Our survey crews measure silt in settling ponds, canals and reservoirs, mostly alone and from the bank.
We want an uncrewed, folding inflatable catamaran that carries an echo sounder and is steered from shore.

1. Volume is 40 boats a year. Aim for 3,500 euros each in parts and labour, and 5,000 euros for all tooling.
2. The maker is a small instrument workshop. It has no money for moulds, and closes curved fabric seams by hand.
3. Afloat: at most 1.7 m long and 1.0 m wide, to pass our sluices. Ready to run: at most 10 kg.
4. Packed: 550 x 550 x 850 mm, for a car boot.
5. It floats free in 80 mm of still water, also at full thrust, and crosses weed and sludge without clogging.
6. It runs 4 h on a charge at 1.5 m/s, drawing 65 W on average, and turns on the spot.
7. Batteries travel as cabin baggage, at most 100 Wh apiece. Our chargers give 16.8 V and 6 A.
8. Our sounder head is a potted puck, 30 mm across and 18 mm high. It must stay wet in chop 100 mm high, and survive stones.
9. It sends a lit forward picture 1 km to shore, and shows red and green side lights.
10. Electronics housings are IP68. It works outdoors from -10 to +50 °C.
11. One person sets it up in 15 minutes, without tools or loose parts to lose.
12. One puncture must not sink it. Rough launching counts as three times its own weight, carried on the floats.
13. One switch cuts all power, within reach but clear of anything that turns.

# The design

**What the pond asks of the drive**

Weed, sludge and 80 mm of water decide the drive. A 60 mm water screw with 20 mm of water over it already uses all the depth, and it winds up weed. Two air propellers leave only the floats and the sounder in the water. They also steer: 14 N on one side, 226 mm off centre, turns the boat with 3.2 N m, so there is no rudder.

The price is trim. The propellers sit 532 mm above the keels. Their peak thrust of 2 x 19 N acts about 0.5 m above the water, which makes 19 N m. The waterplane resists with about 310 N m per radian, so the bow goes down by 3.5°. That stiffness grows with the cube of waterline length, so I use 1.5 m of the permitted 1.7 m.

**Thrust from 65 W**

Instruments, radio and lamps take about 12 W, which leaves 26 W per drive. If half of that reaches the air, a 14 inch propeller gives about 3.5 N standing still and 3.0 N at 1.5 m/s. A 10 inch one gives about 2.8 N and 2.5 N, so the larger disc wins. At 452 mm centres the discs clear each other by 96 mm, and their tips stay inside the floats' width.

Each propeller sits directly on a 4010 outrunner rated at 0.26 N m, enough for 14 N. There is no gearbox. The motor's own two bearings take the 19 N thrust. The controller handles 35 A and is set to draw 18 A at most. Each motor sits on a 3 mm aluminium plate that closes a printed nylon pod and cools the controller lying against it.

**Floats without a mould**

Each float is PVC-coated polyester, 230 mm across. The middle 756 mm is one flat panel rolled into a tube. The ends curve two ways, and a formed end would need heated tooling. I cut the bow as three flat gores and the stern as four, lay them on a former, and close each tip with a cap. Every air seam is a lap of about 20 mm or more. At a test pressure of 0.15 bar the skin pulls 0.015 x 115 = 1.7 N/mm, which is 0.09 MPa in the glue.

A bulkhead divides each float. Keel strips take the wear of landing.

**A frame that folds around its cables**

Two cross-beams, two spines and two mast uprights are aluminium tube, 25 x 1.5 mm; the outer beams are 28 x 1.5 mm. Carbon would save about 0.4 kg of the 1 kg of tube. At 8.7 kg as drawn, the mass limit doesn't need that, though the cages called for below may change this; the cost aim speaks against it.

Plug-in tubes would need connectors at the mast and arm joints, because the drive cables run inside. I use one hinge design in eight places: a fork, a tongue, a 3 mm pin, and a threaded collar that slides over the closed hinge. The 16 mm bore passes the cables. The collar backs off 11 turns to free the hinge, and is then still on its thread. An O-ring rubs inside it to stop it unwinding.

For rough launching, about 5.45 kg hangs between the floats: 5.45 x 9.81 x 3 = 160 N. Mast and drives stand aft, so the rear beam takes about 60 % of it, or 48 N at each end. That bends the middle beam with 48 x 0.307 = 14.7 N m, or 24 MPa. At the beam fold it is 8.7 N m. The beam pins lie underneath, so buoyancy closes the hinge faces. Even without its collar, the pin would see about 385 N, or 27 MPa in double shear.

With one motor reversed, the two twist the mast with up to 2 x 19 x 0.226 = 8.6 N m. A single round mast would pass that through one hinge, and the camera box could turn on it. Two uprights 54 mm apart take it as a pair of 160 N forces. If each stands as a plain cantilever, the fork's spigot sees 160 x 0.217 = 35 N m, or 48 MPa.

The mast leans 12° aft with its pins in front. Unlocked, it rests on its hinge faces; it then folds forward onto two rubber pads behind the case.

**Floats that come off by hand**

Each outer beam plugs into a printed nylon socket bonded to the float, held by a 5 mm detent pin on a cord. The socket flares fore and aft, so a cocked float still pulls off.

**A sounder that gives way**

The head hangs amidships on a printed strut beside the port float. A rubber washer holds the strut with 2 N m, so a stone swings it aft at about 25 N in the top setting. Four bolt holes put the face 33 to 78 mm under water. The lowest setting suits chop, the highest suits shoals.

**Battery, case and camera box**

The charger's 16.8 V means four lithium cells in series. Each block of eight 18650 cells holds 14.4 x 6 = 86 Wh, and travels separately. Three blocks would give 259 Wh, which 65 W empties in 3.99 h, with no reserve. I use four, for 346 Wh. They stand 3 mm apart and 11 mm to port of the middle, and so fit beside the isolator. Both drives and the converters draw 37 A at most, through a 40 A isolator.

A moulded case would need two tools, which the tooling limit excludes. Base and lid are printed in nylon with 3 mm walls, and painted to close the pores. An 8 mm sponge gasket is squeezed into 4.9 mm, or 39 %, by two latches. The flanges stand 1 mm apart, so the sponge acts as the latches' spring. The charging socket's cap could be lost, so its neck turns in the noose of a cord, which is tied to a lug on the case.

The camera box is also printed, but its back is aluminium and clamps to the uprights. Three aluminium posts carry the heat of lamps and camera to it. Two flat radio antennas stand inside the side walls, and a dipole stands behind the uprights.

Motors, controllers, propellers, instruments, connectors, valves and pins are bought.

**Cables, assembly and service**

The drive cables leave the case by keyed plugs, enter the mast feet and run inside the tubes to the pods. They are drawn in as the mast is built. The sounder cable winds round the rear beam and is unwound for packing.

The frame is built first, then mast, drives, camera box and case; floats and propellers go on last. For service, the lid opens on the power board, the battery blocks lift out, and each motor plate comes away on looped leads.

**Against the brief**

The model that follows doesn't yet have the changes called for below. It can't be released without them. They may bring it to 10 kg: it then lies about 4 mm deeper, or 66 mm at peak thrust, and rough launching bends the middle beam with at most 24 x (3.27 + 1.3) / 3.27 = 34 MPa. Both still pass: the depth limit is 80 mm, and the tube's 6063-T6 yields at about 170 MPa.

- *Cost:* not costed; parts and labour must be added up against 3,500 euros before release. Aluminium tube, the common hinge, printed housings and flat-cut fabric serve it.
- *Tooling:* not costed; there are no moulds, but formers and jigs must still be priced against the 5,000 euros.
- *Size afloat:* met, 1.50 m by about 0.905 m over the valves.
- *Mass:* to be checked. As drawn it is an estimated 8.7 kg with cables, which leaves 1.3 kg for the cages.
- *Packed:* to be tested. The folded frame is 342 mm wide and an estimated 453 x 739 mm otherwise; the emptied floats and the cages must fit beside it.
- *Depth:* met by calculation. It draws 39 mm at rest, and 39 + 375 x tan 3.5° = 62 mm at peak thrust. The sounder must not be in its lowest setting, where its skids reach 81 mm.
- *Weed and sludge:* to be tested. No drive is submerged, but the sounder can collect weed.
- *Speed:* to be tested. *Endurance:* met by calculation, 346 / 65 = 5.3 h on the nominal charge. I expect less in frost, so the run at -10 °C is to be tested.
- *Turning on the spot:* to be tested; the controllers reverse.
- *Battery and charger:* met, 86 Wh apiece and four cells in series.
- *Chop:* 78 mm of cover against a 50 mm trough; pitching to be tested.
- *Stones:* to be tested.
- *Picture at 1 km:* to be tested. *Side lights:* met, red to port and green to starboard.
- *IP68:* missed at the pods' connectors, and otherwise to be tested, since it rests on painted printed nylon and soft gaskets. The pods drain. Their controllers are potted; their light boards stand behind glued lenses, which need the same test. Their in-line connectors are rated only IP67, and must give way to an IP68 type.
- *Temperature:* to be tested.
- *Setting up:* no tools, missed: changing the sounder's depth needs a spanner. Its pivot must be worked by hand, with no part that comes loose, and still hold 2 N m. No loose parts, missed at the same place: the seat pins and the charging socket's cap hang on cords, but a change of depth frees the pivot's nut and washers. The 15 minutes are to be tested.
- *Puncture:* a damaged float keeps at least 17 l and the other is whole, against 10 kg at most. It floats; its attitude is to be tested.
- *Rough launching:* met by calculation in tubes and folds. At 10 kg an unlocked fold's pin sees at most 27 x (3.27 + 1.3) / 3.27 = 38 MPa, and A4 steel yields in shear at about 120 MPa. The saddles and the bonded sockets are to be tested.
- *Switch:* met, on the case's starboard wall, about 390 mm ahead of the blades.

The propellers have no guards. That saves mass and packing room, but can cost a finger. Each must get a cage that keeps hands off the blades from every side, and that folds or comes off by hand with no loose part: the folded arms bring the motors to 2 x 86 = 172 mm apart, and one disc alone is 356 mm across. Its mass, loss of thrust and packed size must be worked out. Crews must still switch off before handling the boat.

design.py (build123d, millimetres) builds the pieces and their assembly, and ends with product, the parts list, where each made piece names the folder of its shop programs. Its other words: bodies: what moves as one, the first standing still; joins: how the copies of a body hold; joints: a tree, each at 0 in the pose drawn; stops: copies that meet at the end of a range; cables: drawn only; order: each copy with the way it comes from, and how far; show: about six seconds of the product at work; bends: pressed aside as the other moves; yearly: how many are made in a year; spec: the ratings, loads, sizes and flows of such a product; drives: what moves each axis. Part 1 of 4:

FILE: design.py
"""Folding survey catamaran with two inflatable floats and two air propellers. X to port, Y aft, Z up."""
import collections
import functools
import math

from build123d import *


# ---------------------------------------------------------------- floats
HULL_X, HULL_R, AXIS_Z = 334, 115, 117
FABRIC = 1.5
BODY_Y = 378  # the float is a plain cylinder this far to each side of the middle
BOW_ROWS = [(-850, 19, 190), (-840, 31, 190), (-815, 42, 186), (-750, 58, 171), (-680, 75, 156), (-600, 92, 140), (-520, 104, 128), (-440, 112, 120)]  # y, radius, height of the centre
STERN_ROWS = [(y, r, AXIS_Z) for y, r in ((430, 112), (490, 101), (550, 82), (610, 53), (640, 31), (650, 19))]
HULL_ROWS = [*BOW_ROWS, (-BODY_Y, HULL_R, AXIS_Z), (BODY_Y, HULL_R, AXIS_Z), *STERN_ROWS]
BOW_SEAM_Z, BOW_SEAM_SLOPE, BOW_CAP_Y = 163, 2.7, -820  # the seam's height where the bow begins, and its rise in degrees
STERN_CAP_Y, SEAM_LAP = 612, 20  # every seam that holds air is lapped so far at least
BODY_LAP_ANGLE, JOGGLE_L, GORE_STEP = 140, 3.7, 1  # the body's lap lies on the outer bilge; the cloth's steps at the laps
CHAMBER_Y, BULKHEAD_FLANGE = -38, 20  # two chambers
VALVE_PITCH, VALVE_ANGLE, VALVE_FLANGE, VALVE_THREAD, VALVE_HOLE = 350, 65, 62, 36, 36.5
VALVE_YS = (CHAMBER_Y - VALVE_PITCH / 2, CHAMBER_Y + VALVE_PITCH / 2)
KEEL_STRIP = (36, 750, AXIS_Z - HULL_R)  # degrees round the float, length, thickness
SEAT_PATCH, LABEL_PATCH, BACK_STRIP, BACK_STRIP_Y = (72, 76), (29, 100), (18, 210), -181
HANDLE_PATCH_W, HANDLE_PATCH_L, HANDLE_PATCH_R, HANDLE_PATCH_Y = 76, 360, 20, 105
HANDLE_Y, HANDLE_W, HANDLE_T, HANDLE_FOOT, HANDLE_SLOPE, HANDLE_GRIP, HANDLE_BEND, HANDLE_ANGLE = 70, 25, 2, 24, 14, 86, 16, 38
GRIP_W, GRIP_H, GRIP_L = 30, 14, 82
RING_YS, RING_ANGLE, RING_PAD, RING_STRAP, D_RING, RING_WIRE, RING_Z = (-334, 286), 60, (70, 30), (30, 9), (12, 15), 3, 3.2
BOW_EYE_Y, BOW_EYE_Z, BOW_EYE_R, BOW_EYE_SLOPE = -757, 227.4, 55.5, 2
SEAT_D, SEAT_IN, SEAT_OUT, SEAT_END, SEAT_RIM_D, SEAT_RIM_L, SEAT_CAP_L = 35, 55, 51, 4, 38, 8, 10
SEAT_PLAY, SEAT_END_PLAY, SEAT_FLARE, CORD_LUG_X = 0.2, 1, 1.5, 17  # the pin, not the floor, locates the beam; the socket flares toward its mouth, so that a cocked float comes off
SEAT_PIN, SEAT_PIN_GRIP, SEAT_PIN_TIP, SEAT_PIN_EYE, SEAT_PIN_X, SEAT_PIN_Z = 5, 30, 6, 7.3, 30, 15.5  # detent pin 5 x 30
# The transducer hangs amidships on the port float's inboard side, on a strut that kicks up. It is drawn at the highest of its four settings
PIVOT_X, PIVOT_Y, PIVOT_Z, PIVOT_D, PIVOT_L, PIVOT_FLATS, PIVOT_WALL = -123, -50, 90, 5, 25, 8, 4
SOUNDER_PATCH, MOUNT_ANGLE, MOUNT_FLANGE, MOUNT_BOSS, STOP_LUG = (56, 130), -104, (34, 80, 3), 24, 12
STRUT_W, STRUT_T, DEPTH_STEP, DEPTHS, FRICTION_T, FRICTION_FITTED, KICK_UP = 20, 8, 15, 4, 2, 1.7, 90
SOUNDER_D, SOUNDER_H, SOUNDER_DROP, SOUNDER_OUT, SHOE, SKID_H, SKID_GAP, SHOE_RAMP = 30, 18, 84, 15, (18.5, 32, 22), 3, 26, 35
CABLE_EYE_YS, CABLE_EYE_ANGLE, CABLE_EYE_Z = (220, 110), -97, 4

# ---------------------------------------------------------------- frame and mast
TUBE_D, OUTER_D, TUBE_WALL, BOND_GAP = 25, 28, 1.5, 0.2
BEAM_Y, BEAM_Z, SPINE_X = 325, 253, 27
MAST_Y, MAST_LEAN, MAST_L = 244, 12, 285
BEAM_FOLD_X, MAST_FOLD_S, ARM_FOLD_X = 153, 86, 86
RIVET_D, RIVET_HOLE, RIVET_EDGE, SPIGOT_L, SPIGOT_WALL = 4, 4.1, 13, 28, 3
# Fold, from its parting face
BARREL_D, FOLD_BORE, FORK_BARREL, SHOULDER_D, FORK_L = 31, 16, 15, 34, 18
SEAT_CONE, MOUTH_CHAMFER, MOUTH_R, MOUTH_OFFSET = (SHOULDER_D - BARREL_D) / 2, 1, 7.8, 1.5  # the collar's seat at 45 degrees; the edges that a folded cable meets
TONGUE_BARREL, RELIEF_D, RELIEF_W, TONGUE_L = 6, 27.7, 3, 29
KNUCKLE_R, FOLD_PIN, FOLD_PIN_L, TONGUE_W, SLOT_W = 4, 3, 16, 8, 8.1
FOLD_PIN_SEAT, FOLD_PIN_EYE, SPOT_FACE_D, SPOT_FACE_X = 2.98, 3.1, 5, 8.5
PIN_Y, PIN_DEPTH, BLADE_R = 11, 11, 4
SLOT_DEPTH = PIN_DEPTH + BLADE_R + 0.05  # at 90 degrees the blade's flat back lies on the slot's floor, 6 x 8 mm, below the collar's seat
COLLAR_D, COLLAR_L, COLLAR_BORE, COLLAR_PLAIN, COLLAR_THREAD, COLLAR_PITCH, COLLAR_TURNS = 36, 34, 31.1, 24, 30, 1.5, 11
THREAD_UNDER, THREAD_OVER = 0.08, 0.1  # M30 x 1.5, 6g and 6H after anodising: the tongues are cut so much under the basic size, the collar over
BRAKE_BORE, BRAKE_CORD = 27.5, 2  # O-ring in the thread's relief: it rubs in the collar, so that this can't shake loose
# Saddle, from the axis of the tube that it sits on
SADDLE_HORN, SADDLE_NECK, SADDLE_FLOOR, SADDLE_OFFSET, SADDLE_SCREW, SADDLE_WAY, SADDLE_WAY_X = 6, 16, 24, 4.5, 5, 8, 3.8
HORN_DRAIN_Z, HORN_THREAD = -11, 6  # either horn drains the seat; a screw M3 closes the one that faces the weather
SLEEVE_HOLE, SLEEVE_D, SLEEVE_BORE, SLEEVE_L, SLEEVE_CONE = 8, 7.9, 5.3, 23.15, 0.4
# Mast foot, from the spine's axis
FOOT_D, FOOT_BELOW, FOOT_ABOVE, FOOT_NECK, FOOT_BORE, FOOT_WINDOW, FOOT_WINDOW_Z, FOOT_WINDOW_PAST = 34, 20, 22, 31, 25.3, 13, (21, 29), 4
FOOT_L, FOOT_SOCKET, BUSH_WALL = MAST_FOLD_S - FORK_L, SPIGOT_L + 1, 1
# Cradle behind the case, on whose pads the folded mast rests with the camera box's chin
MAST_FOLDED, REST_Y, REST_L, REST_BASE, REST_GRIP, REST_PAD_X, REST_HORN, REST_PAD, REST_CHIN, PLUG_ROOM = 84, 135, 20, (-4, 9), 4.5, 44, 18, (16, 12.4, 8), -22, 12
REST_RIVET_Y, REST_TOE_W, REST_TOE_EDGE = REST_Y - 24, 22, 8  # it is riveted by two toes, so far ahead that the riveter's nose clears the horns
SHEET_T, SHEET_R = 2, 2
SLAT_YS, SLAT_W, SLAT_L, SLAT_DROP = (-224, -172), 92, 28, 14
TRAY_W, TRAY_L, TRAY_LIP, TRAY_RIVET_Y, TRAY_SCREW_Y, TRAY_HOLE, TRAY_SLOT_YS, TRAY_SLOT = 94, 208, 25, 82, 60, 5.5, (-32, 0, 32), (40, 16)
DECK_Z = BEAM_Z + TUBE_D / 2
MIDDLE_BEAM_L = 2 * (BEAM_FOLD_X - FORK_L)
OUTER_BEAM_L = HULL_X + SEAT_OUT - SEAT_END - SEAT_END_PLAY - BEAM_FOLD_X - TONGUE_L
SPINE_L = 2 * (BEAM_Y - SADDLE_NECK)
UPRIGHT_L = MAST_L - SADDLE_NECK - MAST_FOLD_S - TONGUE_L
BAR_L = 2 * (ARM_FOLD_X - FORK_L)

# ---------------------------------------------------------------- drives, from the motor's axis on the bar
MOTOR_X, POD_IN, POD_OUT, POD_KNEE, POD_SLIM, POD_TALL, POD_FRONT, POD_BACK, POD_WALL = 226, 58, 26, 6, 18, 25, 21, 17, 2.5
POD_SOCKET, POD_RIVET_X, POD_DRAIN_X = 30, -49, 10
ARM_L = MOTOR_X - POD_IN + POD_SOCKET - ARM_FOLD_X - TONGUE_L
PLATE_T, PLATE_IN, PLATE_LEAD_X, PLATE_LEAD_D, SINK_D = 3, 41, -17.5, 8, 6.8
ESC, ESC_X, LIGHT_PLUG, LIGHT_PLUG_AT = (25, 40, 10), 2.5, (5, 8, 10), (-6, 12)
JOINER_D, JOINER_L, JOINER_NOSE, JOINER_X, JOINER_Z = 14, 22, 6, -20, -2  # the drive cable's connector in the pod
PLATE_SCREWS = [(x, side * z) for x, z in ((20, 19), (-35, 15)) for side in (1, -1)]
LIGHT_W, LIGHT_H, LIGHT_Y, LENS_DEPTH, LED_COUNT, LED_PITCH, LIGHT_BOARD = 17, 68, 11, 8, 7, 9, (12, 62)
LIGHT_X = POD_OUT + LIGHT_W / 2
BOARD_T, DRIVE_CABLE_D, CAMERA_CABLE_D = 1.6, 6.8, 4
# Outrunner 4010: four M3 on a 25 circle, propeller on a 4 pilot with two M3 at 12
MOTOR_D, MOTOR_H, MOTOR_BASE, STATOR_D, STATOR_H, MOTOR_SHAFT, MOTOR_CIRCLE, PROP_SCREWS = 46.4, 25, 4, 40, 10, 4, 25, 12
MOTOR_BEARING, MOTOR_BEARING_ZS = (11, 4), (2, 16)
PROP_HUB_D, PROP_HUB_H, PROP_PITCH, PROP_WASHER_T, PROP_ANGLES = 22, 6, 122, 2, (6, 45)
BLADE_ROWS = [(7, 13, 3.6, 0), (24, 21, 3.8, 2), (42, 33, 3.6, 5), (60, 37, 3.3, 6), (90, 34, 2.8, 5), (125, 27, 2.2, 3), (155, 20, 1.6, 1), (178, 13, 1.1, 0)]  # radius, chord, thickness, sweep

# ---------------------------------------------------------------- camera box, from the middle of its back
CAMERA_S, CAMERA_BACK, CAMERA_W, CAMERA_H, CAMERA_DEPTH, CAMERA_R, CAMERA_WALL, CAMERA_CHIN = 201, 19, 106, 62, 32, 10, 2.5, -15
VISOR, VISOR_R, VISOR_DEPTH, WINDOW_D, WINDOW_T, WINDOW_UP, LAMP_X, LAMP_D, LENS_D = (90, 30), 6, 1.5, 18, 2, 21, 32, 20, 14
BROW_FOOT, BROW_TOP, BROW_H = 44, 30, 3
COVER_T, COVER_GASKET, COVER_GAP, COVER_SCREWS, COVER_BOSS, COVER_POST = 3, 3, 2, (90, 46), 13, 7
CAMERA_CABLE_Z, GLAND_THREAD, GLAND_PITCH, GLAND_FLATS, GLAND_H, GLAND_TAIL = -10, 8, 1.25, 11, 15, 6  # M8 x 1.25
BOX_VENT_XY, BOX_VENT_THREAD, BOX_VENT_PITCH = (-7.5, 23), 6, 0.75  # M6 x 0.75
# Three upright radio antennas: a flat one inside each side wall, and a dipole that stands a quarter wave behind the uprights and the clamp
FLAT_ANTENNA, FLAT_ANTENNA_Z, DIPOLE_XY, DIPOLE_STEM, DIPOLE_L = (12, 35, 1), 21, (5.5, 23), 51, 60
CLAMP_W, CLAMP_H, CLAMP_GAP, CLAMP_BACK, CLAMP_SCREW_X, JAW_H, JAW_THREAD = 86, 20, 1, 16, 7, 30, 10
POST_D, POST_SEAT, GAP_PAD_T, GAP_PAD_FITTED = 12, 0.5, 2, 1.5  # posts and pads lead the heat of lamps and camera to the cover
MODEM, MODEM_XY, MODEM_PLUG, COMPASS, COMPASS_XY, PLUG_SEAT, PLUG_GRIP = (46, 20, 12), (14, -17), (5, 14, 10), (20, 12, 5), (-22, -18), 4, 0.04

# ---------------------------------------------------------------- case, from the middle of its underside
CASE_Y, CASE_Z, CASE_W, CASE_L, CASE_R, CASE_WALL = -18, 281, 222, 182, 22, 3
CASE_SPLIT, CASE_H, CASE_EDGE, FLANGE_OUT, FLANGE_T = 53, 81, 9, 5, 5
RIB_YS, RIB_W, RIB_H, LID_PANEL, LID_LIP_Z = (-42, 0, 42), 14, 2, 100, 66
# The flanges stand apart, so that the gasket is the latches' spring. It is squeezed by 39 %, and still by 25 % when play, creep and print errors all lift the lid
GASKET_W, GASKET_T, GROOVE_W, GROOVE_DEPTH, LID_GAP, RIM_T = 4.5, 8, 5.2, 3.9, 1, 6
CASE_RIM = CASE_SPLIT - LID_GAP
LATCH_X, LATCH_W, LATCH_Y, LATCH_Z, LATCH_EYE, LATCH_REACH, LATCH_T, LATCH_OPEN = 78, 24, -103, 64, 5, 22, 7.5, 60
GUARD_T, GUARD_X, GUARD_Y, GUARD_TOE = 4, 54, -110, (2.5, 39)
HINGE_Y, HINGE_R, HINGE_W, LID_OPEN, LID_PRESSED, CASE_PIN, CASE_PIN_L, SIDE_PLAY = 101, 4.5, 16, 100, -0.2, 3, 32, 0.3
HEEL_L, NOSE_R, NOSE_ANGLE = 12, 1.2, 26
CATCH_ROWS = [(1, -4.2), (4, -2.4), (8, -1.1), (13, -0.1), (17, 0.55), (19, 0.6), (25, 0), (27, 0), (34, 0)]  # degrees about the latch pin, and radius beyond LATCH_REACH: ramp, crest, hollow
RAIL_X, RAIL_H = 40, CASE_Z - DECK_Z - SHEET_T
CASE_INSERT, INSERT_FLANGE = (7, 9.5), (9, 1.3)  # the screws clamp the tray to the inserts' flanges, and so don't draw them out
ANTENNA_AT, SMA_D, SMA_HOLE, SMA_FLAT = (-78, 40), 6.35, 6.5, 0.4  # SMA, 1/4-36
VENT_Z, VENT_THREAD = 32, 12  # M12 x 1.5
# Sealed circular sockets: port drive, starboard drive, camera box, transducer. Each takes only its own plug, and a flat keeps it from turning
SOCKET_XS, SOCKET_THREADS, SOCKET_Z, SOCKET_FLAT, SOCKET_TAIL = (SPINE_X, -SPINE_X, -62, 62), (21, 21, 13, 11), 23, 1, 12
CHARGE_Y, CHARGE_THREAD, CHARGE_NECK, CHARGE_LUG = -59, 13, 3.5, (-115, -78, 38)  # the cap's cord runs from this lug to its neck
SWITCH_Y, SWITCH_Z, SWITCH_THREAD, SWITCH_FLAT = -21, 28, 12, 0.7
# Battery: four blocks of 4S2P 18650 cells, set to port, clear of the isolator
CELL_D, CELL_L, CELL_PITCH, HOLDER_W, HOLDER_L, HOLDER_RIM, HOLDER_DEPTH, STRIP_T, STRIP_W = 18.4, 65, 20, 42, 82, 1.5, 8, 0.3, 8
HOLDER_WINDOW = (CELL_PITCH + STRIP_W + 2, 3 * CELL_PITCH + STRIP_W + 2)
BLOCK_XS, BLOCKS_X, BLOCK_Y, GUARD_BOARD = (-56.5, -11.5, 33.5, 78.5), 11, -37, (38, 26, 4)
CAP_WALL, CAP_H, CAP_STEP_H, CAP_STEP_Y = 1.2, 5.7, 3, -16
CRADLE, LID_PAD, LID_PAD_Y = (182, 90, 10), (172, 12, 6), -66
# Power board, open from above
POWER_BOARD, POWER_Y, POWER_Z = (190, 58), 42, 9
POWER_HOLES = [*[(x, y) for x in (-90, 90) for y in (-24, 24)], (-24.5, -24), (20, 22)]
HEADERS = {"battery 1": (-74, -17), "battery 2": (-41, -17), "battery 3": (-8, -17), "battery 4": (62, -8), "to isolator": (-86, -3), "from isolator": (-80, 13), "port drive": (0, 7), "starboard drive": (0, 21),
           "charger": (8, -22.5), "charge 1": (18, -22.5), "charge 2": (28, -22.5), "charge 3": (38, -22.5), "charge 4": (48, -22.5),
           "autopilot": (62, -24), "sounder": (76, -24), "starboard signal": (46, 24), "port signal": (62, 24), "camera": (78, 24)}
FUSES, XT60_PITCH = {"port drive": (-22, 7), "starboard drive": (-22, 21)}, 7.2  # the batteries' plugs have minus toward -x, the drives' toward +x
# Instrument shelf, which hangs in the lid
SHELF_W, SHELF_L, SHELF_T, SHELF_Y, SHELF_Z = 140, 48, 3, 54, 72
SHELF_HOLES = [(x, y) for x in (-32.5, 32.5) for y in (-18, 18)]
AUTOPILOT, DAMPER_T, MODULE, MODULE_X, MODULE_SCREW_Y = (54, 38, 15), 3, (30, 30, 11), 53, 19

UP, DOWN = (Align.CENTER, Align.CENTER, Align.MIN), (Align.CENTER, Align.CENTER, Align.MAX)
SIDES = (1, -1)  # port, starboard
BOW, STERN = -1, 1


def sin(degrees):
    return math.sin(math.radians(degrees))


def cos(degrees):
    return math.cos(math.radians(degrees))


def half_section(*points):
    """The sketch of a round piece: corners (radius, z)."""
    with BuildSketch(Plane.XZ) as section:
        Polygon(*points, align=None)
    return section.sketch


# ================================================================ floats
def hull_row(y):
    """Radius and centre height at y, on curves that pass through the rows without overshoot."""
    rates = [[(b[i] - a[i]) / (b[0] - a[0]) for i in (1, 2)] for a, b in zip(HULL_ROWS, HULL_ROWS[1:])]
    slopes = [rates[0], *([2 * p * q / (p + q) if p * q > 0 else 0 for p, q in zip(a, b)] for a, b in zip(rates, rates[1:])), rates[-1]]
    k = max(0, min(sum(row[0] <= y for row in HULL_ROWS) - 1, len(rates) - 1))
    h = HULL_ROWS[k + 1][0] - HULL_ROWS[k][0]
    t = (y - HULL_ROWS[k][0]) / h
    return [(1 + 2 * t) * (1 - t) ** 2 * a + t * (1 - t) ** 2 * h * p + t * t * (3 - 2 * t) * b + t * t * (t - 1) * h * q
            for a, b, p, q in zip(HULL_ROWS[k][1:], HULL_ROWS[k + 1][1:], slopes[k], slopes[k + 1])]


@functools.cache
def hull(end, layers, closes=180):
    """The inflated bow or stern, so many layers of fabric outside the body's face. The loft closes so many degrees from the top."""
    tip, root, count, offset = HULL_ROWS[0 if end == BOW else -1][0], end * (BODY_Y - 50), 28, layers * FABRIC
    with BuildPart() as body:
        for k in range(count + 1):
            y = tip + (root - tip) * (0.1 * k / count + 0.9 * (1 - cos(90 * k / count)))
            r, z = hull_row(y)
            slope = math.degrees(math.atan(hull_row(y + 0.5)[0] - hull_row(y - 0.5)[0]))
            with BuildSketch(Plane((0, y + offset * (-sin(slope) if k else end), z), x_dir=(sin(closes), 0, cos(closes)), z_dir=(0, 1, 0))):
                Circle(r + offset * (cos(slope) if k else 0.5))
        loft()
    return body.part


def on_hull(y, angle, radius=HULL_R):
    """A place on the float's skin, z outward, so many degrees from the top toward +x."""
    return Pos(0, y, AXIS_Z) * Rot(0, angle, 0) * Pos(0, 0, radius)


def valve_places(side):
    return [on_hull(y, side * VALVE_ANGLE) for y in VALVE_YS]


# Bow and stern are bonded from flat gores, which the air rounds. Each end is plugged into the body and closed by a cap, so that all its seams are laps.
# A gore: its end; its corner, beyond whose x and z it lies; its first and last y there; where its loft closes; the gores that lap over it.
Gore = collections.namedtuple("Gore", "end corner ys closes under")
BOW_SEAM = Location((0, -BODY_Y, BOW_SEAM_Z), (-BOW_SEAM_SLOPE, 0, 0))
BOW_YS, STERN_YS = (BOW_CAP_Y + BODY_Y - SEAM_LAP + 2, SEAM_LAP + BOW_SEAM_Z * sin(BOW_SEAM_SLOPE)), (-SEAM_LAP, STERN_CAP_Y - BODY_Y + SEAM_LAP - 2)
BOW_TOP = Gore(BOW, BOW_SEAM * Pos(-HULL_R, 0, 0), BOW_YS, 180, ())
PORT_BOW = Gore(BOW, BOW_SEAM * Pos(0, 0, SEAM_LAP) * Rot(0, 90, 0), BOW_YS, -30, (BOW_TOP,))
STARBOARD_BOW = Gore(BOW, BOW_SEAM * Pos(SEAM_LAP, 0, SEAM_LAP) * Rot(0, 180, 0), BOW_YS, 90, (BOW_TOP, PORT_BOW))
STERN_CORNERS = [on_hull(BODY_Y, turn - 45, 0) * Pos(-SEAM_LAP / 2, 0, -SEAM_LAP / 2) for turn in (0, 180, 90)]
STERN_TOP, STERN_BOTTOM = (Gore(STERN, corner, STERN_YS, closes, ()) for corner, closes in zip(STERN_CORNERS, (180, 0)))
STERN_SIDE = Gore(STERN, STERN_CORNERS[2], STERN_YS, -90, (STERN_TOP, STERN_BOTTOM))


def beyond(corner, ys=(-600, 600), grow=0):
    with BuildPart() as room:
        with Locations(corner * Pos(-grow, ys[0], -grow)):
            Box(3 * HULL_R, ys[1] - ys[0], 3 * HULL_R, align=Align.MIN)
    return room.part


def gore_inside(gore, full=0):
    """What a gore lies on: it steps down by one layer where it passes under a neighbour."""
    with BuildPart() as inside:
        add(hull(gore.end, full / FABRIC - 2, gore.closes))
        for other in gore.under:
            add(beyond(other.corner, grow=GORE_STEP - 2 * full), mode=Mode.SUBTRACT)
        if gore.under:
            add(hull(gore.end, -3, gore.closes))
    return inside.part


def gore_panel(gore):
    with BuildPart() as panel:
        add(hull(gore.end, -1, gore.closes))
        for other in gore.under:
            add(beyond(other.corner), mode=Mode.SUBTRACT)
        if gore.under:
            add(hull(gore.end, -2, gore.closes))
        add(beyond(gore.corner, gore.ys), mode=Mode.INTERSECT)
        add(gore_inside(gore), mode=Mode.SUBTRACT)
    return panel.part


def make_bow_top():
    return gore_panel(BOW_TOP)


def make_port_bow_gore():
    return gore_panel(PORT_BOW)


def make_starboard_bow_gore():
    return gore_panel(STARBOARD_BOW)


def make_stern_outer_gore():
    return gore_panel(STERN_TOP)


def make_stern_inner_gore():
    return gore_panel(STERN_SIDE)


def end_cap(end, y):
    """A disc that is warmed and drawn over the gores' tips."""
    with BuildPart() as cap:
        add(hull(end, 0))
        add(hull(end, -1), mode=Mode.SUBTRACT)
        split(bisect_by=Plane((0, y, 0), z_dir=(0, end, 0)))
    return cap.part


def make_bow_cap():
    return end_cap(BOW, BOW_CAP_Y)


def make_stern_cap():
    return end_cap(STERN, STERN_CAP_Y)


def make_bulkhead():
    with BuildPart() as cup:
        Cylinder(HULL_R - FABRIC, BULKHEAD_FLANGE, align=UP)
        Cylinder(HULL_R - 2 * FABRIC, BULKHEAD_FLANGE - FABRIC, align=UP, mode=Mode.SUBTRACT)
    return cup.part


def patch(radius, angle, length, thickness=FABRIC):
    """A rectangle of fabric on the float's cylinder, about its axis, centred on +z."""
    with BuildPart() as piece:
        with BuildSketch(Plane.YZ.rotated((0, -angle / 2, 0))):
            with Locations((0, radius + thickness / 2)):
                Rectangle(length, thickness)
        revolve(axis=Axis.Y, revolution_arc=angle)
    return piece.part


def joggle(radius):
    """The wedge under the body's step, where the cloth rises from this radius by one layer."""
    with BuildPart() as wedge:
        with BuildSketch(Plane.XZ.rotated((0, BODY_LAP_ANGLE, 0))):
            with Locations((0, radius)):
                Polygon((0, FABRIC), (-JOGGLE_L * 4 / 3, -FABRIC / 3), (0, -FABRIC / 3), align=None)
        extrude(amount=BODY_Y, both=True)
    return wedge.part


def make_seam_bead():
    """Melted into the body's step and rolled flush, so that no channel runs past the ends and the bulkhead."""
    with BuildPart() as bead:
        add(joggle(HULL_R - FABRIC))
        add(patch(HULL_R - FABRIC, 360, 3 * BODY_Y, 2 * FABRIC), mode=Mode.INTERSECT)
    return bead.part


def make_port_body_panel():
    """A closed tube: one edge steps up over the other, and is welded to it with hot air."""
    lap = math.degrees(SEAM_LAP / HULL_R)
    with BuildPart() as panel:
        add(patch(HULL_R - FABRIC, 360, 2 * BODY_Y))
        with Locations(Rot(0, BODY_LAP_ANGLE + lap / 2, 0)):
            add(patch(HULL_R, lap, 2 * BODY_Y))
        add(joggle(HULL_R))
        add(joggle(HULL_R - FABRIC), mode=Mode.SUBTRACT)
        with Locations(*[Pos(0, 0, -AXIS_Z) * at for at in valve_places(1)]):
            Cylinder(VALVE_HOLE / 2, 10, mode=Mode.SUBTRACT)
    return panel.part


def make_starboard_body_panel():
    with BuildPart() as panel:
        add(make_port_body_panel())
        mirror(about=Plane.YZ, mode=Mode.REPLACE)
    return panel.part


def make_back_strip():
    return patch(HULL_R, *BACK_STRIP)


def make_keel_strip():
    return patch(HULL_R, *KEEL_STRIP)


def make_seat_patch():
    return patch(HULL_R, *SEAT_PATCH)


def make_label_patch():
    return patch(HULL_R, *LABEL_PATCH)


def make_handle_patch():
    with BuildPart() as piece:
        add(patch(HULL_R, 45, HANDLE_PATCH_L + 10))
        with BuildSketch():
            RectangleRounded(HANDLE_PATCH_W, HANDLE_PATCH_L, HANDLE_PATCH_R)
        extrude(amount=2 * HULL_R, mode=Mode.INTERSECT)
    return piece.part


def make_handle():
    mid = HANDLE_BEND + HANDLE_T / 2
    lead = mid * math.tan(math.radians(HANDLE_ANGLE / 2))
    ramp, top = HANDLE_SLOPE + 2 * lead, HANDLE_GRIP / 2 + lead
    foot = top + ramp * cos(HANDLE_ANGLE)
    half = [(top, HANDLE_T / 2 + ramp * sin(HANDLE_ANGLE)), (foot, HANDLE_T / 2), (foot + lead + HANDLE_FOOT, HANDLE_T / 2)]
    with BuildPart() as strap:
        with BuildLine(Plane.YZ) as path:
            FilletPolyline(*[(-y, z) for y, z in half[::-1]], *half, radius=mid)
        with BuildSketch(Plane.XZ.offset(half[-1][0])):
            Rectangle(HANDLE_W, HANDLE_T, align=(Align.CENTER, Align.MIN))
        sweep(path=path.wire())
    return strap.part


def make_beam_seat():
    """Socket for a beam's end, on a foot that is bonded to the float; x points outboard."""
    drop, bore = BEAM_Z - AXIS_Z, OUTER_D / 2 + SEAT_PLAY
    with BuildPart() as seat:
        with BuildSketch(Plane.YZ.offset(-SEAT_IN)):
            Circle(SEAT_D / 2)
        extrude(amount=SEAT_IN + SEAT_OUT)
        fillet(seat.edges().filter_by(GeomType.CIRCLE).sort_by(Axis.X)[-1], 6)
        with Locations(Plane.YZ.offset(-SEAT_IN)):
            Cylinder(SEAT_RIM_D / 2, SEAT_RIM_L, align=UP)
        with Locations(Plane.YZ.offset(SEAT_OUT - SEAT_CAP_L)):
            Torus(SEAT_D / 2, 0.6, mode=Mode.SUBTRACT)
        with BuildSketch(Plane.YZ.offset(CORD_LUG_X)):  # the pin's cord runs through this lug
            with Locations((0, SEAT_PIN_Z + SEAT_PIN_EYE)):
                Circle(4)
                Rectangle(8, SEAT_PIN_EYE, align=(Align.CENTER, Align.MAX))
                Circle(2, mode=Mode.SUBTRACT)
        extrude(amount=2, both=True)
        with BuildSketch(Plane.YZ):
            Polygon((-11, -8), (-21, -34), (21, -34), (11, -8), align=None)
        extrude(amount=SEAT_OUT - 6, both=True)
        with Locations(Location((0, 0, -drop), (90, 0, 0))):
            Cylinder(HULL_R + FABRIC, 100, mode=Mode.SUBTRACT)
        for x, flare, lead in ((-SEAT_IN, SEAT_FLARE, 1), (1 - SEAT_IN, SEAT_FLARE, 0), (SEAT_OUT - SEAT_END, 0.1, 0)):
            with BuildSketch(Plane.YZ.offset(x)):
                Ellipse(bore + flare + lead, bore + lead)
        loft(ruled=True, mode=Mode.SUBTRACT)
        with Locations(Location((SEAT_OUT, 0, TUBE_WALL - OUTER_D / 2 + 1), (0, 90, 0))):
            Cylinder(1.5, 4 * SEAT_END, mode=Mode.SUBTRACT)  # drain
        with Locations((SEAT_PIN_X, 0, SEAT_PIN_Z)):
            Cylinder(4.3, SEAT_D, align=UP, mode=Mode.SUBTRACT)
            Cylinder(SEAT_PIN / 2 + 0.1, SEAT_PIN_GRIP + SEAT_PIN_TIP + 0.5, align=DOWN, mode=Mode.SUBTRACT)
            with Locations((SEAT_PIN / 2 - 0.5, 0)):
                Cylinder(1.25, SEAT_PIN_Z, align=DOWN, mode=Mode.SUBTRACT)  # lets the pin's ball pass
        with Locations((SEAT_PIN_X, 0, 0)):
            Cylinder(3.5, SEAT_PIN_GRIP - SEAT_PIN_Z + 2.5, align=DOWN, mode=Mode.SUBTRACT)  # the ball springs out under the beam
    return seat.part


def make_transducer_patch():
    return patch(HULL_R, *SOUNDER_PATCH)


def make_transducer_bracket():
    """About the float's keel: a flange for the patch, a boss that holds the pivot bolt's head, and a lug that stops the strut hanging and raised."""
    face, depth = Plane.YZ.offset(PIVOT_X) * Pos(0, PIVOT_Z), MOUNT_BOSS
    with BuildPart() as bracket:
        with BuildSketch(face):
            Circle(MOUNT_BOSS / 2)
            with Locations((-STRUT_W / 2 - STOP_LUG, -STRUT_W / 2 - STOP_LUG)):
                Rectangle(STRUT_W + STOP_LUG, STRUT_W + STOP_LUG, align=Align.MIN)
        extrude(amount=depth)
        with BuildSketch(face):
            with Locations((-STRUT_W / 2, -STRUT_W / 2)):
                Rectangle(STOP_LUG, STOP_LUG, align=Align.MAX)
        extrude(amount=-FRICTION_FITTED - STRUT_T)
        with Locations(Location((0, 0, AXIS_Z), (90, 0, 0))):
            Cylinder(HULL_R + FABRIC + 1, 2 * MOUNT_FLANGE[1], mode=Mode.SUBTRACT)
        with Locations(on_hull(0, MOUNT_ANGLE, 0)):
            add(patch(HULL_R + FABRIC, *MOUNT_FLANGE))
        with BuildSketch(face):
            Circle(PIVOT_D / 2 + 0.15)
        extrude(amount=PIVOT_WALL, mode=Mode.SUBTRACT)
        with BuildSketch(face * Pos(0, 0, PIVOT_WALL)):
            RegularPolygon(PIVOT_FLATS / 2 + 0.15, 6, major_radius=False)
        extrude(amount=depth, mode=Mode.SUBTRACT)
    return bracket.part


def make_transducer_shoe():
    """About its pivot: a strut with a hole for each depth, and a faired cup whose ramp and two skids keep the ground off the transducer's face."""
    sole, (wide, long, high) = -SOUNDER_DROP - SKID_H, SHOE
    with BuildPart() as shoe:
        with BuildSketch(Plane.XY.offset(sole)):
            with Locations((-SOUNDER_OUT, 0)):
                Ellipse(wide, long)
        extrude(amount=SKID_H + high)
        with BuildSketch(Plane.YZ):
            with Locations((-SOUNDER_D / 2 - 2, sole)):
                Polygon((0, 0), (-long * cos(SHOE_RAMP), long * sin(SHOE_RAMP)), (-long, 0), align=None)
        extrude(amount=3 * wide, both=True, mode=Mode.SUBTRACT)
        with BuildSketch(Plane.YZ):
            with Locations((0, (DEPTHS - 1) * DEPTH_STEP)):
                Circle(STRUT_W / 2)
                Rectangle(STRUT_W, (DEPTHS - 1) * DEPTH_STEP + SOUNDER_DROP - high + 1, align=(Align.CENTER, Align.MAX))
            with Locations(*[(0, k * DEPTH_STEP) for k in range(DEPTHS)]):
                Circle(PIVOT_D / 2 + 0.15, mode=Mode.SUBTRACT)
        extrude(amount=-STRUT_T)
        with Locations((-SOUNDER_OUT, 0, -SOUNDER_DROP)):
            Box(SKID_GAP, 2 * long + 2, SKID_H, align=DOWN, mode=Mode.SUBTRACT)  # open fore and aft, so that no air stays under the face
            Cylinder(SOUNDER_D / 2 + 0.15, 2 * SOUNDER_H, mode=Mode.SUBTRACT)
            Cylinder(4, high, align=UP, mode=Mode.SUBTRACT)  # the cable's way
    return shoe.part


def make_friction_washer():
    """Squeezed by 15 %, it holds the strut with 2 N m: four times the water's drag at full speed, while a stone kicks it up with 25 N."""
    return ring(STRUT_W, PIVOT_D + 0.3, FRICTION_T)


# ================================================================ frame
# Holes in the tubes: (distance from the first end, direction seen along the tube from its x axis, diameter, through both walls)
SADDLE_HOLES = [(0, SLEEVE_HOLE, False), (180, SADDLE_SCREW + 0.5, False)]
MIDDLE_BEAM_HOLES = [*[(MIDDLE_BEAM_L / 2 + s * (MIDDLE_BEAM_L / 2 - RIVET_EDGE), 0, RIVET_HOLE, True) for s in SIDES],
                     *[(MIDDLE_BEAM_L / 2 + s * (SPINE_X + SADDLE_OFFSET), *hole) for s in SIDES for hole in SADDLE_HOLES]]
DECK_RIVET_YS = (*SLAT_YS, CASE_Y - TRAY_RIVET_Y, CASE_Y + TRAY_RIVET_Y)
SPINE_HOLES = [*[(at, 0, RIVET_HOLE, False) for at in (RIVET_EDGE, *[SPINE_L / 2 + y for y in (*DECK_RIVET_YS, REST_RIVET_Y)], SPINE_L - RIVET_EDGE)], (SPINE_L / 2 + MAST_Y, 90, RIVET_HOLE, True)]
UPRIGHT_HOLES = [(at, -90, RIVET_HOLE, False) for at in (RIVET_EDGE, UPRIGHT_L - RIVET_EDGE)]
CAMERA_WAY = (CAMERA_S + CAMERA_CABLE_Z - MAST_FOLD_S - TONGUE_L, -90, 9, False)
BAR_HOLES = [hole for s in SIDES for hole in ((BAR_L / 2 + s * (BAR_L / 2 - RIVET_EDGE), -90 - MAST_LEAN, RIVET_HOLE, False),
                                              *[(BAR_L / 2 + s * (SPINE_X - SADDLE_OFFSET), *hole) for hole in SADDLE_HOLES], (BAR_L / 2 + s * (SPINE_X + 5), 180, 10, False))]
ARM_HOLES = [(RIVET_EDGE, 0, RIVET_HOLE, False), (MOTOR_X + POD_RIVET_X - ARM_FOLD_X - TONGUE_L, 180, RIVET_HOLE, False)]
OUTER_BEAM_RIVET, OUTER_BEAM_PIN = (RIVET_EDGE, 0, RIVET_HOLE, True), (HULL_X + SEAT_PIN_X - BEAM_FOLD_X - TONGUE_L, -90, SEAT_PIN + 0.2, True)
OUTER_BEAM_HOLES = [OUTER_BEAM_RIVET, OUTER_BEAM_PIN]


def tube(diameter, length, holes):
    with BuildPart() as piece:
        with BuildSketch():
            Circle(diameter / 2)
            Circle(diameter / 2 - TUBE_WALL, mode=Mode.SUBTRACT)
        extrude(amount=length)
        for at, angle, d, both in holes:
            with Locations(Plane((0, 0, at), z_dir=(cos(angle), sin(angle), 0))):
                Cylinder(d / 2, diameter + 2, align=Align.CENTER if both else UP, mode=Mode.SUBTRACT)
    return piece.part


def make_middle_beam():
    return tube(TUBE_D, MIDDLE_BEAM_L, MIDDLE_BEAM_HOLES)


def make_outer_beam():
    return tube(OUTER_D, OUTER_BEAM_L, OUTER_BEAM_HOLES)


def make_spine():
    return tube(TUBE_D, SPINE_L, SPINE_HOLES)


def make_port_upright():
    return tube(TUBE_D, UPRIGHT_L, UPRIGHT_HOLES)


def make_starboard_upright():
    return tube(TUBE_D, UPRIGHT_L, [*UPRIGHT_HOLES, CAMERA_WAY])


def make_motor_bar():
    return tube(TUBE_D, BAR_L, BAR_HOLES)


def make_motor_arm():
    return tube(TUBE_D, ARM_L, ARM_HOLES)


def spigot_d(tube_d):
    return tube_d - 2 * TUBE_WALL - BOND_GAP


def spigot_bore(tube_d):
    return tube_d - 2 * TUBE_WALL - 2 * SPIGOT_WALL


def cross_holes(z):
    """Rivet holes both ways across a spigot; those left empty key the epoxy."""
    return [Location((0, 0, z), turn) for turn in ((90, 0, 0), (0, 90, 0))]


FOLD_PIN_AT = Location((0, PIN_Y, -PIN_DEPTH), (0, 90, 0))


def make_fold_fork():
    """The standing half of a fold. Its edge is rounded, so that the other half swings over it."""
    spigot, bore, end = spigot_d(TUBE_D) / 2, FOLD_BORE / 2, -FORK_L - SPIGOT_L
    with BuildPart() as fork:
        revolve(half_section((bore + MOUTH_CHAMFER, 0), (BARREL_D / 2, 0), (BARREL_D / 2, SEAT_CONE - FORK_BARREL), (SHOULDER_D / 2, -FORK_BARREL), (SHOULDER_D / 2, -FORK_L),
                             (spigot, -FORK_L), (spigot, end + 1), (spigot - 1, end), (bore, end), (bore, -MOUTH_CHAMFER)), Axis.Z)
        fillet(fork.edges().group_by(Axis.Z)[-1].sort_by(SortBy.LENGTH)[-1], KNUCKLE_R)
        with Locations((0, BARREL_D / 2, 0)):
            Box(SLOT_W, BARREL_D, SLOT_DEPTH, align=DOWN, mode=Mode.SUBTRACT)
        with Locations(FOLD_PIN_AT):
            Cylinder(FOLD_PIN_SEAT / 2, BARREL_D, mode=Mode.SUBTRACT)
            with Locations((0, 0, SPOT_FACE_X)):
                Cylinder(SPOT_FACE_D / 2, BARREL_D, align=UP, mode=Mode.SUBTRACT)
        with Locations(*cross_holes(-FORK_L - RIVET_EDGE)):
            Cylinder(RIVET_HOLE / 2, TUBE_D, mode=Mode.SUBTRACT)
    return fork.part


def tongue(tube_d):
    """The swinging half of a fold, with its blade and the collar's thread M30 x 1.5."""
    spigot, end, thread, start, blade = spigot_d(tube_d) / 2, TONGUE_L + SPIGOT_L, COLLAR_THREAD / 2, TONGUE_BARREL + RELIEF_W, PIN_DEPTH + BLADE_R
    with BuildPart() as half:
        with BuildSketch(Plane.YZ):
            with Locations((PIN_Y, -PIN_DEPTH)):
                Circle(BLADE_R)
                Rectangle(2 * BLADE_R, PIN_DEPTH, align=(Align.CENTER, Align.MIN))
        extrude(amount=TONGUE_W / 2, both=True)
        Cylinder(BARREL_D / 2, 3 * blade, mode=Mode.INTERSECT)
        revolve(half_section((0, 0), (BARREL_D / 2, 0), (BARREL_D / 2, TONGUE_BARREL), (RELIEF_D / 2, TONGUE_BARREL), (RELIEF_D / 2, start), (thread, start),
                             (thread, TONGUE_L - 1), (thread - 1, TONGUE_L), (spigot, TONGUE_L), (spigot, end - 1), (spigot - 1, end), (0, end)), Axis.Z)
        Cylinder(FOLD_BORE / 2, 2 * end, mode=Mode.SUBTRACT)
        with Locations((0, 0, end)):
            Cylinder(spigot_bore(tube_d) / 2, SPIGOT_L, align=DOWN, mode=Mode.SUBTRACT)
        with Locations((0, -MOUTH_OFFSET, 0)):
            Cone(MOUTH_R, 0, MOUTH_R, align=UP, mode=Mode.SUBTRACT)
        with Locations(FOLD_PIN_AT):
            Cylinder(FOLD_PIN_EYE / 2, BARREL_D, mode=Mode.SUBTRACT)
        with Locations(*cross_holes(TONGUE_L + RIVET_EDGE)):
            Cylinder(RIVET_HOLE / 2, tube_d, mode=Mode.SUBTRACT)
    return half.part


def make_beam_tongue():
    return tongue(OUTER_D)


def make_mast_tongue():
    return tongue(TUBE_D)


def make_lock_collar():
    """Runs on the tongue's thread, over the hinge, and centres on the fork's cone, which draws the hinge pin tight. Knurled; thread, bore and cone take silicone grease."""
    outer, bore, thread = COLLAR_D / 2, COLLAR_BORE / 2, COLLAR_THREAD / 2
    with BuildPart() as collar:
        revolve(half_section((SHOULDER_D / 2, 0), (outer - 0.5, 0), (outer, 0.5), (outer, COLLAR_L - 1), (outer - 1, COLLAR_L), (thread, COLLAR_L),
                             (thread, COLLAR_PLAIN), (bore, COLLAR_PLAIN), (bore, SHOULDER_D / 2 - bore)), Axis.Z)
    return collar.part


def make_tube_saddle():
    """Joins a tube's end square to another tube, which lies along x."""
    spigot, end = spigot_d(TUBE_D) / 2, -SADDLE_NECK - SPIGOT_L
    with BuildPart() as saddle:
        revolve(half_section((0, -SADDLE_HORN), (TUBE_D / 2, -SADDLE_HORN), (TUBE_D / 2, -SADDLE_NECK), (spigot, -SADDLE_NECK), (spigot, end + 1), (spigot - 1, end),
                             (FOLD_BORE / 2, end), (FOLD_BORE / 2, -SADDLE_FLOOR), (0, -SADDLE_FLOOR)), Axis.Z)
        Cylinder(TUBE_D / 2, 2 * TUBE_D, rotation=(0, 90, 0), mode=Mode.SUBTRACT)
        for x, d in ((-SADDLE_OFFSET, SADDLE_SCREW), (SADDLE_WAY_X, SADDLE_WAY)):  # M5, and the cable's way
            with Locations((x, 0, 0)):
                Cylinder(d / 2, SADDLE_FLOOR + 1, align=DOWN, mode=Mode.SUBTRACT)
        with Locations(cross_holes(-SADDLE_NECK - RIVET_EDGE)[0]):
            Cylinder(RIVET_HOLE / 2, TUBE_D, mode=Mode.SUBTRACT)
        with Locations(*[Location((0, s * TUBE_D / 2, HORN_DRAIN_Z), (-90 * s, 0, 0)) for s in SIDES]):
            Hole(1.5, HORN_THREAD)
            Hole(1.25, HORN_THREAD + 2)
    return saddle.part


def make_crush_sleeve():
    """Takes a saddle screw's pull to the tube's far wall, so that the tube stays round."""
    with BuildPart() as sleeve:
        revolve(half_section((SLEEVE_BORE / 2, 0), (SLEEVE_D / 2, 0), (SLEEVE_D / 2, SLEEVE_CONE - SLEEVE_L), (SLEEVE_BORE / 2, -SLEEVE_L)), Axis.Z)
    return sleeve.part


ALONG_SPINE = Plane.XZ.rotated((MAST_LEAN, 0, 0))


def foot_window(grow=0):
    with BuildSketch(ALONG_SPINE.offset(-FOOT_WINDOW_PAST)) as window:
        SlotCenterPoint((0, sum(FOOT_WINDOW_Z) / 2), (0, FOOT_WINDOW_Z[1]), FOOT_WINDOW + 2 * grow)
    return window.sketch


def foot_shell(inner, grow):
    """The foot's body, cone and neck, so much larger, from the radius inner outward."""
    return half_section((inner, 0), (FOOT_D / 2 + grow, 0), (FOOT_D / 2 + grow, FOOT_ABOVE), (TUBE_D / 2 + grow, FOOT_NECK), (TUBE_D / 2 + grow, FOOT_L), (inner, FOOT_L))


def make_cable_bush():
    """Lines the foot's window."""
    with BuildPart() as bush:
        extrude(foot_window(-0.1), FOOT_D)
        revolve(foot_shell(FOLD_BORE / 2, BUSH_WALL), Axis.Z, mode=Mode.INTERSECT)
        extrude(foot_window(-BUSH_WALL), FOOT_D, mode=Mode.SUBTRACT)
    return bush.part


def make_mast_foot():
    """Slides on a spine and carries a fold; z runs up the mast. The cables enter by the window in front."""
    socket, floor = TUBE_D / 2 - TUBE_WALL, FOOT_L - FOOT_SOCKET
    with BuildPart() as foot:
        revolve(half_section((0, -FOOT_BELOW), (FOOT_D / 2 - 1, -FOOT_BELOW), (FOOT_D / 2, 1 - FOOT_BELOW), (FOOT_D / 2, FOOT_ABOVE), (TUBE_D / 2, FOOT_NECK), (TUBE_D / 2, FOOT_L),
                             (socket + 0.4, FOOT_L), (socket, FOOT_L - 0.4), (socket, floor), (FOLD_BORE / 2, floor), (FOLD_BORE / 2, 0), (0, 0)), Axis.Z)
        with BuildSketch(ALONG_SPINE):
            Circle(FOOT_BORE / 2)
        extrude(amount=FOOT_D, both=True, mode=Mode.SUBTRACT)
        extrude(foot_window(), FOOT_D, mode=Mode.SUBTRACT)
        with Locations(cross_holes(0)[1]):
            Cylinder(RIVET_HOLE / 2, 2 * FOOT_D, mode=Mode.SUBTRACT)
        with Locations(Plane.XZ * Pos(0, FOOT_L - RIVET_EDGE)):
            Cylinder(RIVET_HOLE / 2, TUBE_D, align=UP, mode=Mode.SUBTRACT)
    return foot.part


MAST = Pos(0, MAST_Y, BEAM_Z) * Rot(-MAST_LEAN, 0, 0)
ON_MAST, MAST_PIN = Pos(0, -CAMERA_BACK, CAMERA_S) * Rot(90, 0, 0), Pos(0, -PIN_Y, MAST_FOLD_S - PIN_DEPTH)
FOLDED_CAMERA = MAST * MAST_PIN * Rot(MAST_FOLDED, 0, 0) * MAST_PIN.inverse() * ON_MAST
REST_PADS = [FOLDED_CAMERA * Location((s * REST_PAD_X, REST_CHIN, CAMERA_DEPTH + REST_PAD[2]), (180, 0, 0)) for s in SIDES]

def make_mast_rest():
    """Lies across both spines; the drives' plugs and cables pass between its horns."""
    low, top, home, toe = *REST_BASE, Pos(0, -REST_Y, -DECK_Z), REST_Y - REST_RIVET_Y
    with BuildPart() as rest:
        with BuildSketch(Plane.XZ):
            with Locations((0, low)):
                Rectangle(2 * REST_PAD_X + REST_HORN, CASE_H, align=(Align.CENTER, Align.MIN))
                with GridLocations(2 * REST_PAD_X + REST_HORN, 0, 2, 1):
                    Rectangle(REST_HORN, REST_HORN, rotation=45, mode=Mode.SUBTRACT)
            with Locations((0, top)):
                RectangleRounded(2 * REST_PAD_X - REST_HORN, 2 * CASE_H, 3, align=(Align.CENTER, Align.MIN), mode=Mode.SUBTRACT)
            with Locations(*[(s * SPINE_X, CASE_Z + SOCKET_Z - DECK_Z) for s in SIDES]):
                Circle(PLUG_ROOM, mode=Mode.SUBTRACT)
        extrude(amount=REST_L / 2, both=True)
        with BuildSketch(Plane.XY.offset(low)):
            with GridLocations(2 * SPINE_X, 0, 2, 1):
                RectangleRounded(REST_TOE_W, toe + REST_TOE_EDGE, 3, align=(Align.CENTER, Align.MAX))
        extrude(amount=REST_GRIP - low)
        fillet(rest.edges().filter_by(Axis.X).filter_by_position(Axis.Z, REST_GRIP - 0.1, REST_GRIP + 0.1).group_by(Axis.Y)[-1], 2)
        with BuildSketch(Plane.XZ):
            with Locations(*[(s * SPINE_X, -TUBE_D / 2) for s in SIDES]):
                Circle(TUBE_D / 2)
        extrude(amount=toe + REST_TOE_EDGE, both=True, mode=Mode.SUBTRACT)
        split(bisect_by=Plane(home * REST_PADS[0]).offset(0.5), keep=Keep.BOTTOM)
        with Locations(*[home * at for at in REST_PADS]):
            Cylinder(REST_PAD[0] / 2 + 0.2, 1, align=UP, mode=Mode.SUBTRACT)
        with Locations(*[(s * SPINE_X, -toe, REST_GRIP) for s in SIDES]):
            Hole(RIVET_HOLE / 2)
    return rest.part


def channel(span, leg):
    """Section of a sheet with both ends bent up; its underside lies on the x axis."""
    with BuildSketch() as section:
        RectangleRounded(span, 2 * leg, SHEET_R + SHEET_T, align=(Align.CENTER, Align.MIN))
        with Locations((0, SHEET_T)):
            RectangleRounded(span - 2 * SHEET_T, 2 * leg, SHEET_R, align=(Align.CENTER, Align.MIN), mode=Mode.SUBTRACT)
        Rectangle(2 * span, leg, align=(Align.CENTER, Align.MIN), mode=Mode.INTERSECT)
    return section.sketch


def make_slat():
    """Built lying on its back."""
    with BuildPart() as slat:
        extrude(Plane.XZ * channel(SLAT_W, SLAT_DROP), SLAT_L / 2, both=True)
        with GridLocations(2 * SPINE_X, 0, 2, 1):
            Hole(RIVET_HOLE / 2)
    return slat.part


def make_case_tray():
    with BuildPart() as tray:
        extrude(Plane.YZ * channel(TRAY_L, TRAY_LIP), TRAY_W / 2, both=True)
        with BuildSketch():
            with GridLocations(2 * SPINE_X, 2 * TRAY_RIVET_Y, 2, 2):
                Circle(RIVET_HOLE / 2)
            with GridLocations(0, 2 * TRAY_SCREW_Y, 1, 2):
                Circle(TRAY_HOLE / 2)
            with Locations(*[(0, y) for y in TRAY_SLOT_YS]):
                SlotOverall(*TRAY_SLOT)
        extrude(amount=SHEET_T, mode=Mode.SUBTRACT)
    return tray.part


# ================================================================ drives
def pod_outline(inner_end, inset=0, radius=4):
    """The pod seen from ahead, from inner_end outward."""
    low = POD_SLIM + (POD_TALL - POD_SLIM) * (POD_IN - inner_end) / (POD_IN + POD_KNEE)
    half = [(-inner_end, low - inset), (POD_KNEE, POD_TALL - inset), (POD_OUT - inset, POD_TALL - inset)]
    with BuildSketch() as outline:
        Polygon(*[(x, -z) for x, z in half], *half[::-1], align=None)
        fillet(outline.vertices().filter_by(lambda v: abs(v.X - POD_KNEE) > 1), radius)
    return outline.sketch


def motor_holes():
    return [(MOTOR_CIRCLE / 2 * cos(a), MOTOR_CIRCLE / 2 * sin(a)) for a in range(45, 360, 90)]


def make_motor_pod():
    """Socket on the arm, room for the speed controller, and the fin that carries the light. z points aft, x outboard."""
    room = POD_IN - POD_SOCKET - 3
    with BuildPart() as pod:
        extrude(Plane.XY.offset(-POD_FRONT) * pod_outline(POD_IN, radius=5), POD_FRONT + POD_BACK, dir=(0, 0, 1))
        fillet(pod.faces().sort_by(Axis.Z)[0].edges(), 4)
        with BuildSketch(Plane.XY.offset(POD_BACK)):
            with Locations((LIGHT_X, 0)):
                RectangleRounded(LIGHT_W, LIGHT_H, 4)
            with Locations((POD_OUT, 0)):
                Rectangle(10, 2 * POD_TALL)
        extrude(amount=LIGHT_Y - POD_BACK)
        with BuildSketch(Plane.XY.offset(POD_BACK)):
            add(pod_outline(room, POD_WALL))
            with Locations(*PLATE_SCREWS):
                Circle(4.5, mode=Mode.SUBTRACT)
        extrude(amount=POD_WALL - POD_FRONT - POD_BACK, mode=Mode.SUBTRACT)
        with Locations(Plane.YZ.offset(-POD_IN)):
            Cylinder(TUBE_D / 2 + 0.1, POD_SOCKET, align=UP, mode=Mode.SUBTRACT)
            Cone(TUBE_D / 2 + 0.9, TUBE_D / 2 + 0.1, 0.8, align=UP, mode=Mode.SUBTRACT)
            Cylinder(TUBE_D / 2 - 2, POD_SOCKET + 6, align=UP, mode=Mode.SUBTRACT)
        with Locations((POD_RIVET_X, 0, 0)):
            Cylinder(RIVET_HOLE / 2, 2 * POD_BACK, align=UP, mode=Mode.SUBTRACT)
        with Locations(*[(x, y, POD_BACK) for x, y in PLATE_SCREWS]):
            Hole(2, 7)
        with Locations((LIGHT_X - 5, 0, LIGHT_Y)):
            Box(LIGHT_W, 12, 3.5, align=UP, mode=Mode.SUBTRACT)  # way for the light's wires, filled with silicone
        with Locations((POD_DRAIN_X, 0, POD_BACK)):
            Box(4, 3 * POD_TALL, 2, align=DOWN, mode=Mode.SUBTRACT)  # drains, one of which lies low on either side
    return pod.part


def make_motor_plate():
    with BuildPart() as plate:
        with BuildSketch():
            add(pod_outline(PLATE_IN))
            with Locations(*PLATE_SCREWS):
                Circle(1.7, mode=Mode.SUBTRACT)
            Circle(4.5, mode=Mode.SUBTRACT)
            with Locations((PLATE_LEAD_X, 0)):
                Circle(PLATE_LEAD_D / 2, mode=Mode.SUBTRACT)
        extrude(amount=PLATE_T)
        with Locations(*[Location((x, y, 0), (180, 0, 0)) for x, y in motor_holes()]):
            CounterSinkHole(1.7, SINK_D / 2, counter_sink_angle=90)  # the speed controller lies flat over the heads
    return plate.part


def make_light_lens():
    with BuildPart() as lens:
        with BuildSketch():
            RectangleRounded(LIGHT_W, LIGHT_H, 4)
        extrude(amount=LENS_DEPTH)
        fillet(lens.faces().sort_by(Axis.Z)[-1].edges(), 3)
        with Locations((0, 0, LENS_DEPTH - 2.5)):
            with GridLocations(0, LED_PITCH, 1, LED_COUNT):
                Sphere(LED_PITCH / 2 - 0.1, arc_size1=0, align=UP)  # a bead over each LED
        with BuildSketch():
            RectangleRounded(LIGHT_BOARD[0] + 1, LIGHT_BOARD[1] + 1, 1.5)
        extrude(amount=LENS_DEPTH - 2.5, mode=Mode.SUBTRACT)
    return lens.part


def make_light_board():
    with BuildPart() as board:
        with BuildSketch():
            RectangleRounded(*LIGHT_BOARD, 1)
        extrude(amount=BOARD_T)
    return board.part


def make_propeller_washer():
    with BuildPart() as washer:
        with BuildSketch():
            Circle(PROP_HUB_D / 2)
            with GridLocations(PROP_SCREWS, 0, 2, 1):
                Circle(1.6, mode=Mode.SUBTRACT)
        extrude(amount=PROP_WASHER_T)
    return washer.part


# ================================================================ camera box: z points forward out of its back, y up the mast
WINDOW_PLANE = Plane((0, CAMERA_CHIN, CAMERA_DEPTH), x_dir=(1, 0, 0), z_dir=(0, -sin(MAST_LEAN), cos(MAST_LEAN)))  # upright when the mast leans
WINDOW_AT = WINDOW_PLANE.location * Pos(0, WINDOW_UP, -VISOR_DEPTH - WINDOW_T)
LAMP_SEAT, CAMERA_SEAT, HOT_FACE = -1.2, -4.2, -17.2  # the backs of lamps and camera lie in one plane
POST_TOP = (WINDOW_AT * Pos(0, 0, HOT_FACE - GAP_PAD_FITTED)).position
POST_PLACES, POST_L = [(k * LAMP_X, POST_TOP.Y) for k in (-1, 0, 1)], POST_TOP.Z + COVER_GAP + POST_SEAT


def camera_outline(inset=0):
    with BuildSketch() as outline:
        RectangleRounded(CAMERA_W - 2 * inset, CAMERA_H - 2 * inset, CAMERA_R - inset)
    return outline.sketch


def make_camera_housing():
    top = CAMERA_H / 2 + 1
    with BuildPart() as housing:
        extrude(camera_outline(), 2 * CAMERA_DEPTH)
        with BuildSketch(Plane.YZ):
            Polygon((-top, CAMERA_DEPTH), (CAMERA_CHIN, CAMERA_DEPTH), (top, CAMERA_DEPTH + (top - CAMERA_CHIN) * sin(MAST_LEAN) / cos(MAST_LEAN)),
                    (top, 3 * CAMERA_DEPTH), (-top, 3 * CAMERA_DEPTH), align=None)
        extrude(amount=CAMERA_W, both=True, mode=Mode.SUBTRACT)
        fillet(housing.edges().filter_by(lambda e: e.bounding_box().min.Z > 1 and not (abs(e.center().Y - CAMERA_CHIN) < 0.1 and e.length > CAMERA_W / 2)), 3)
        with BuildSketch(Plane.XY.offset(6)):  # brow over the camera
            with Locations((0, CAMERA_H / 2)):
                Polygon((-BROW_FOOT / 2, -1), (BROW_FOOT / 2, -1), (BROW_TOP / 2, BROW_H), (-BROW_TOP / 2, BROW_H), align=None)
        extrude(amount=CAMERA_DEPTH)
        extrude(camera_outline(CAMERA_WALL), CAMERA_DEPTH - CAMERA_WALL - VISOR_DEPTH, mode=Mode.SUBTRACT)
        with GridLocations(*COVER_SCREWS, 2, 2):
            Cylinder(COVER_BOSS / 2, CAMERA_DEPTH - CAMERA_WALL, align=UP)
        with Locations((0, 0, -COVER_GAP)):
            with GridLocations(*COVER_SCREWS, 2, 2):
                Cylinder(COVER_POST / 2, COVER_GAP, align=UP)  # the posts stand proud and limit the gasket's squeeze
                Cylinder(2, 7, align=UP, mode=Mode.SUBTRACT)
        with BuildSketch(WINDOW_AT * Pos(0, 0, WINDOW_T)):
            RectangleRounded(*VISOR, VISOR_R)
        extrude(amount=2 * VISOR_DEPTH, mode=Mode.SUBTRACT)
        with Locations(WINDOW_AT):
            with GridLocations(LAMP_X, 0, 3, 1):
                Cylinder(WINDOW_D / 2 + 0.2, WINDOW_T + 1, align=UP, mode=Mode.SUBTRACT)
                Cylinder(LENS_D / 2 + 0.1, 12, align=DOWN, mode=Mode.SUBTRACT)
            with Locations((0, 0, CAMERA_SEAT)):
                Box(19.4, 19.4, 10, align=DOWN, mode=Mode.SUBTRACT)
            with Locations(*[(s * LAMP_X, 0, LAMP_SEAT) for s in SIDES]):
                Cylinder(LAMP_D / 2 + 0.1, 12, align=DOWN, mode=Mode.SUBTRACT)
    return housing.part


def make_window():
    with BuildPart() as window:
        with BuildSketch():
            Circle(WINDOW_D / 2)
        extrude(amount=WINDOW_T)
    return window.part


def make_camera_gasket():
    """Closed-cell sponge, squeezed by a third. It rings each screw too."""
    with BuildPart() as gasket:
        with BuildSketch():
            add(camera_outline())
            add(camera_outline(CAMERA_WALL), mode=Mode.SUBTRACT)
            with GridLocations(*COVER_SCREWS, 2, 2):
                Circle(COVER_BOSS / 2)
                Circle(COVER_POST / 2 + 0.2, mode=Mode.SUBTRACT)
        extrude(amount=COVER_GASKET)
    return gasket.part
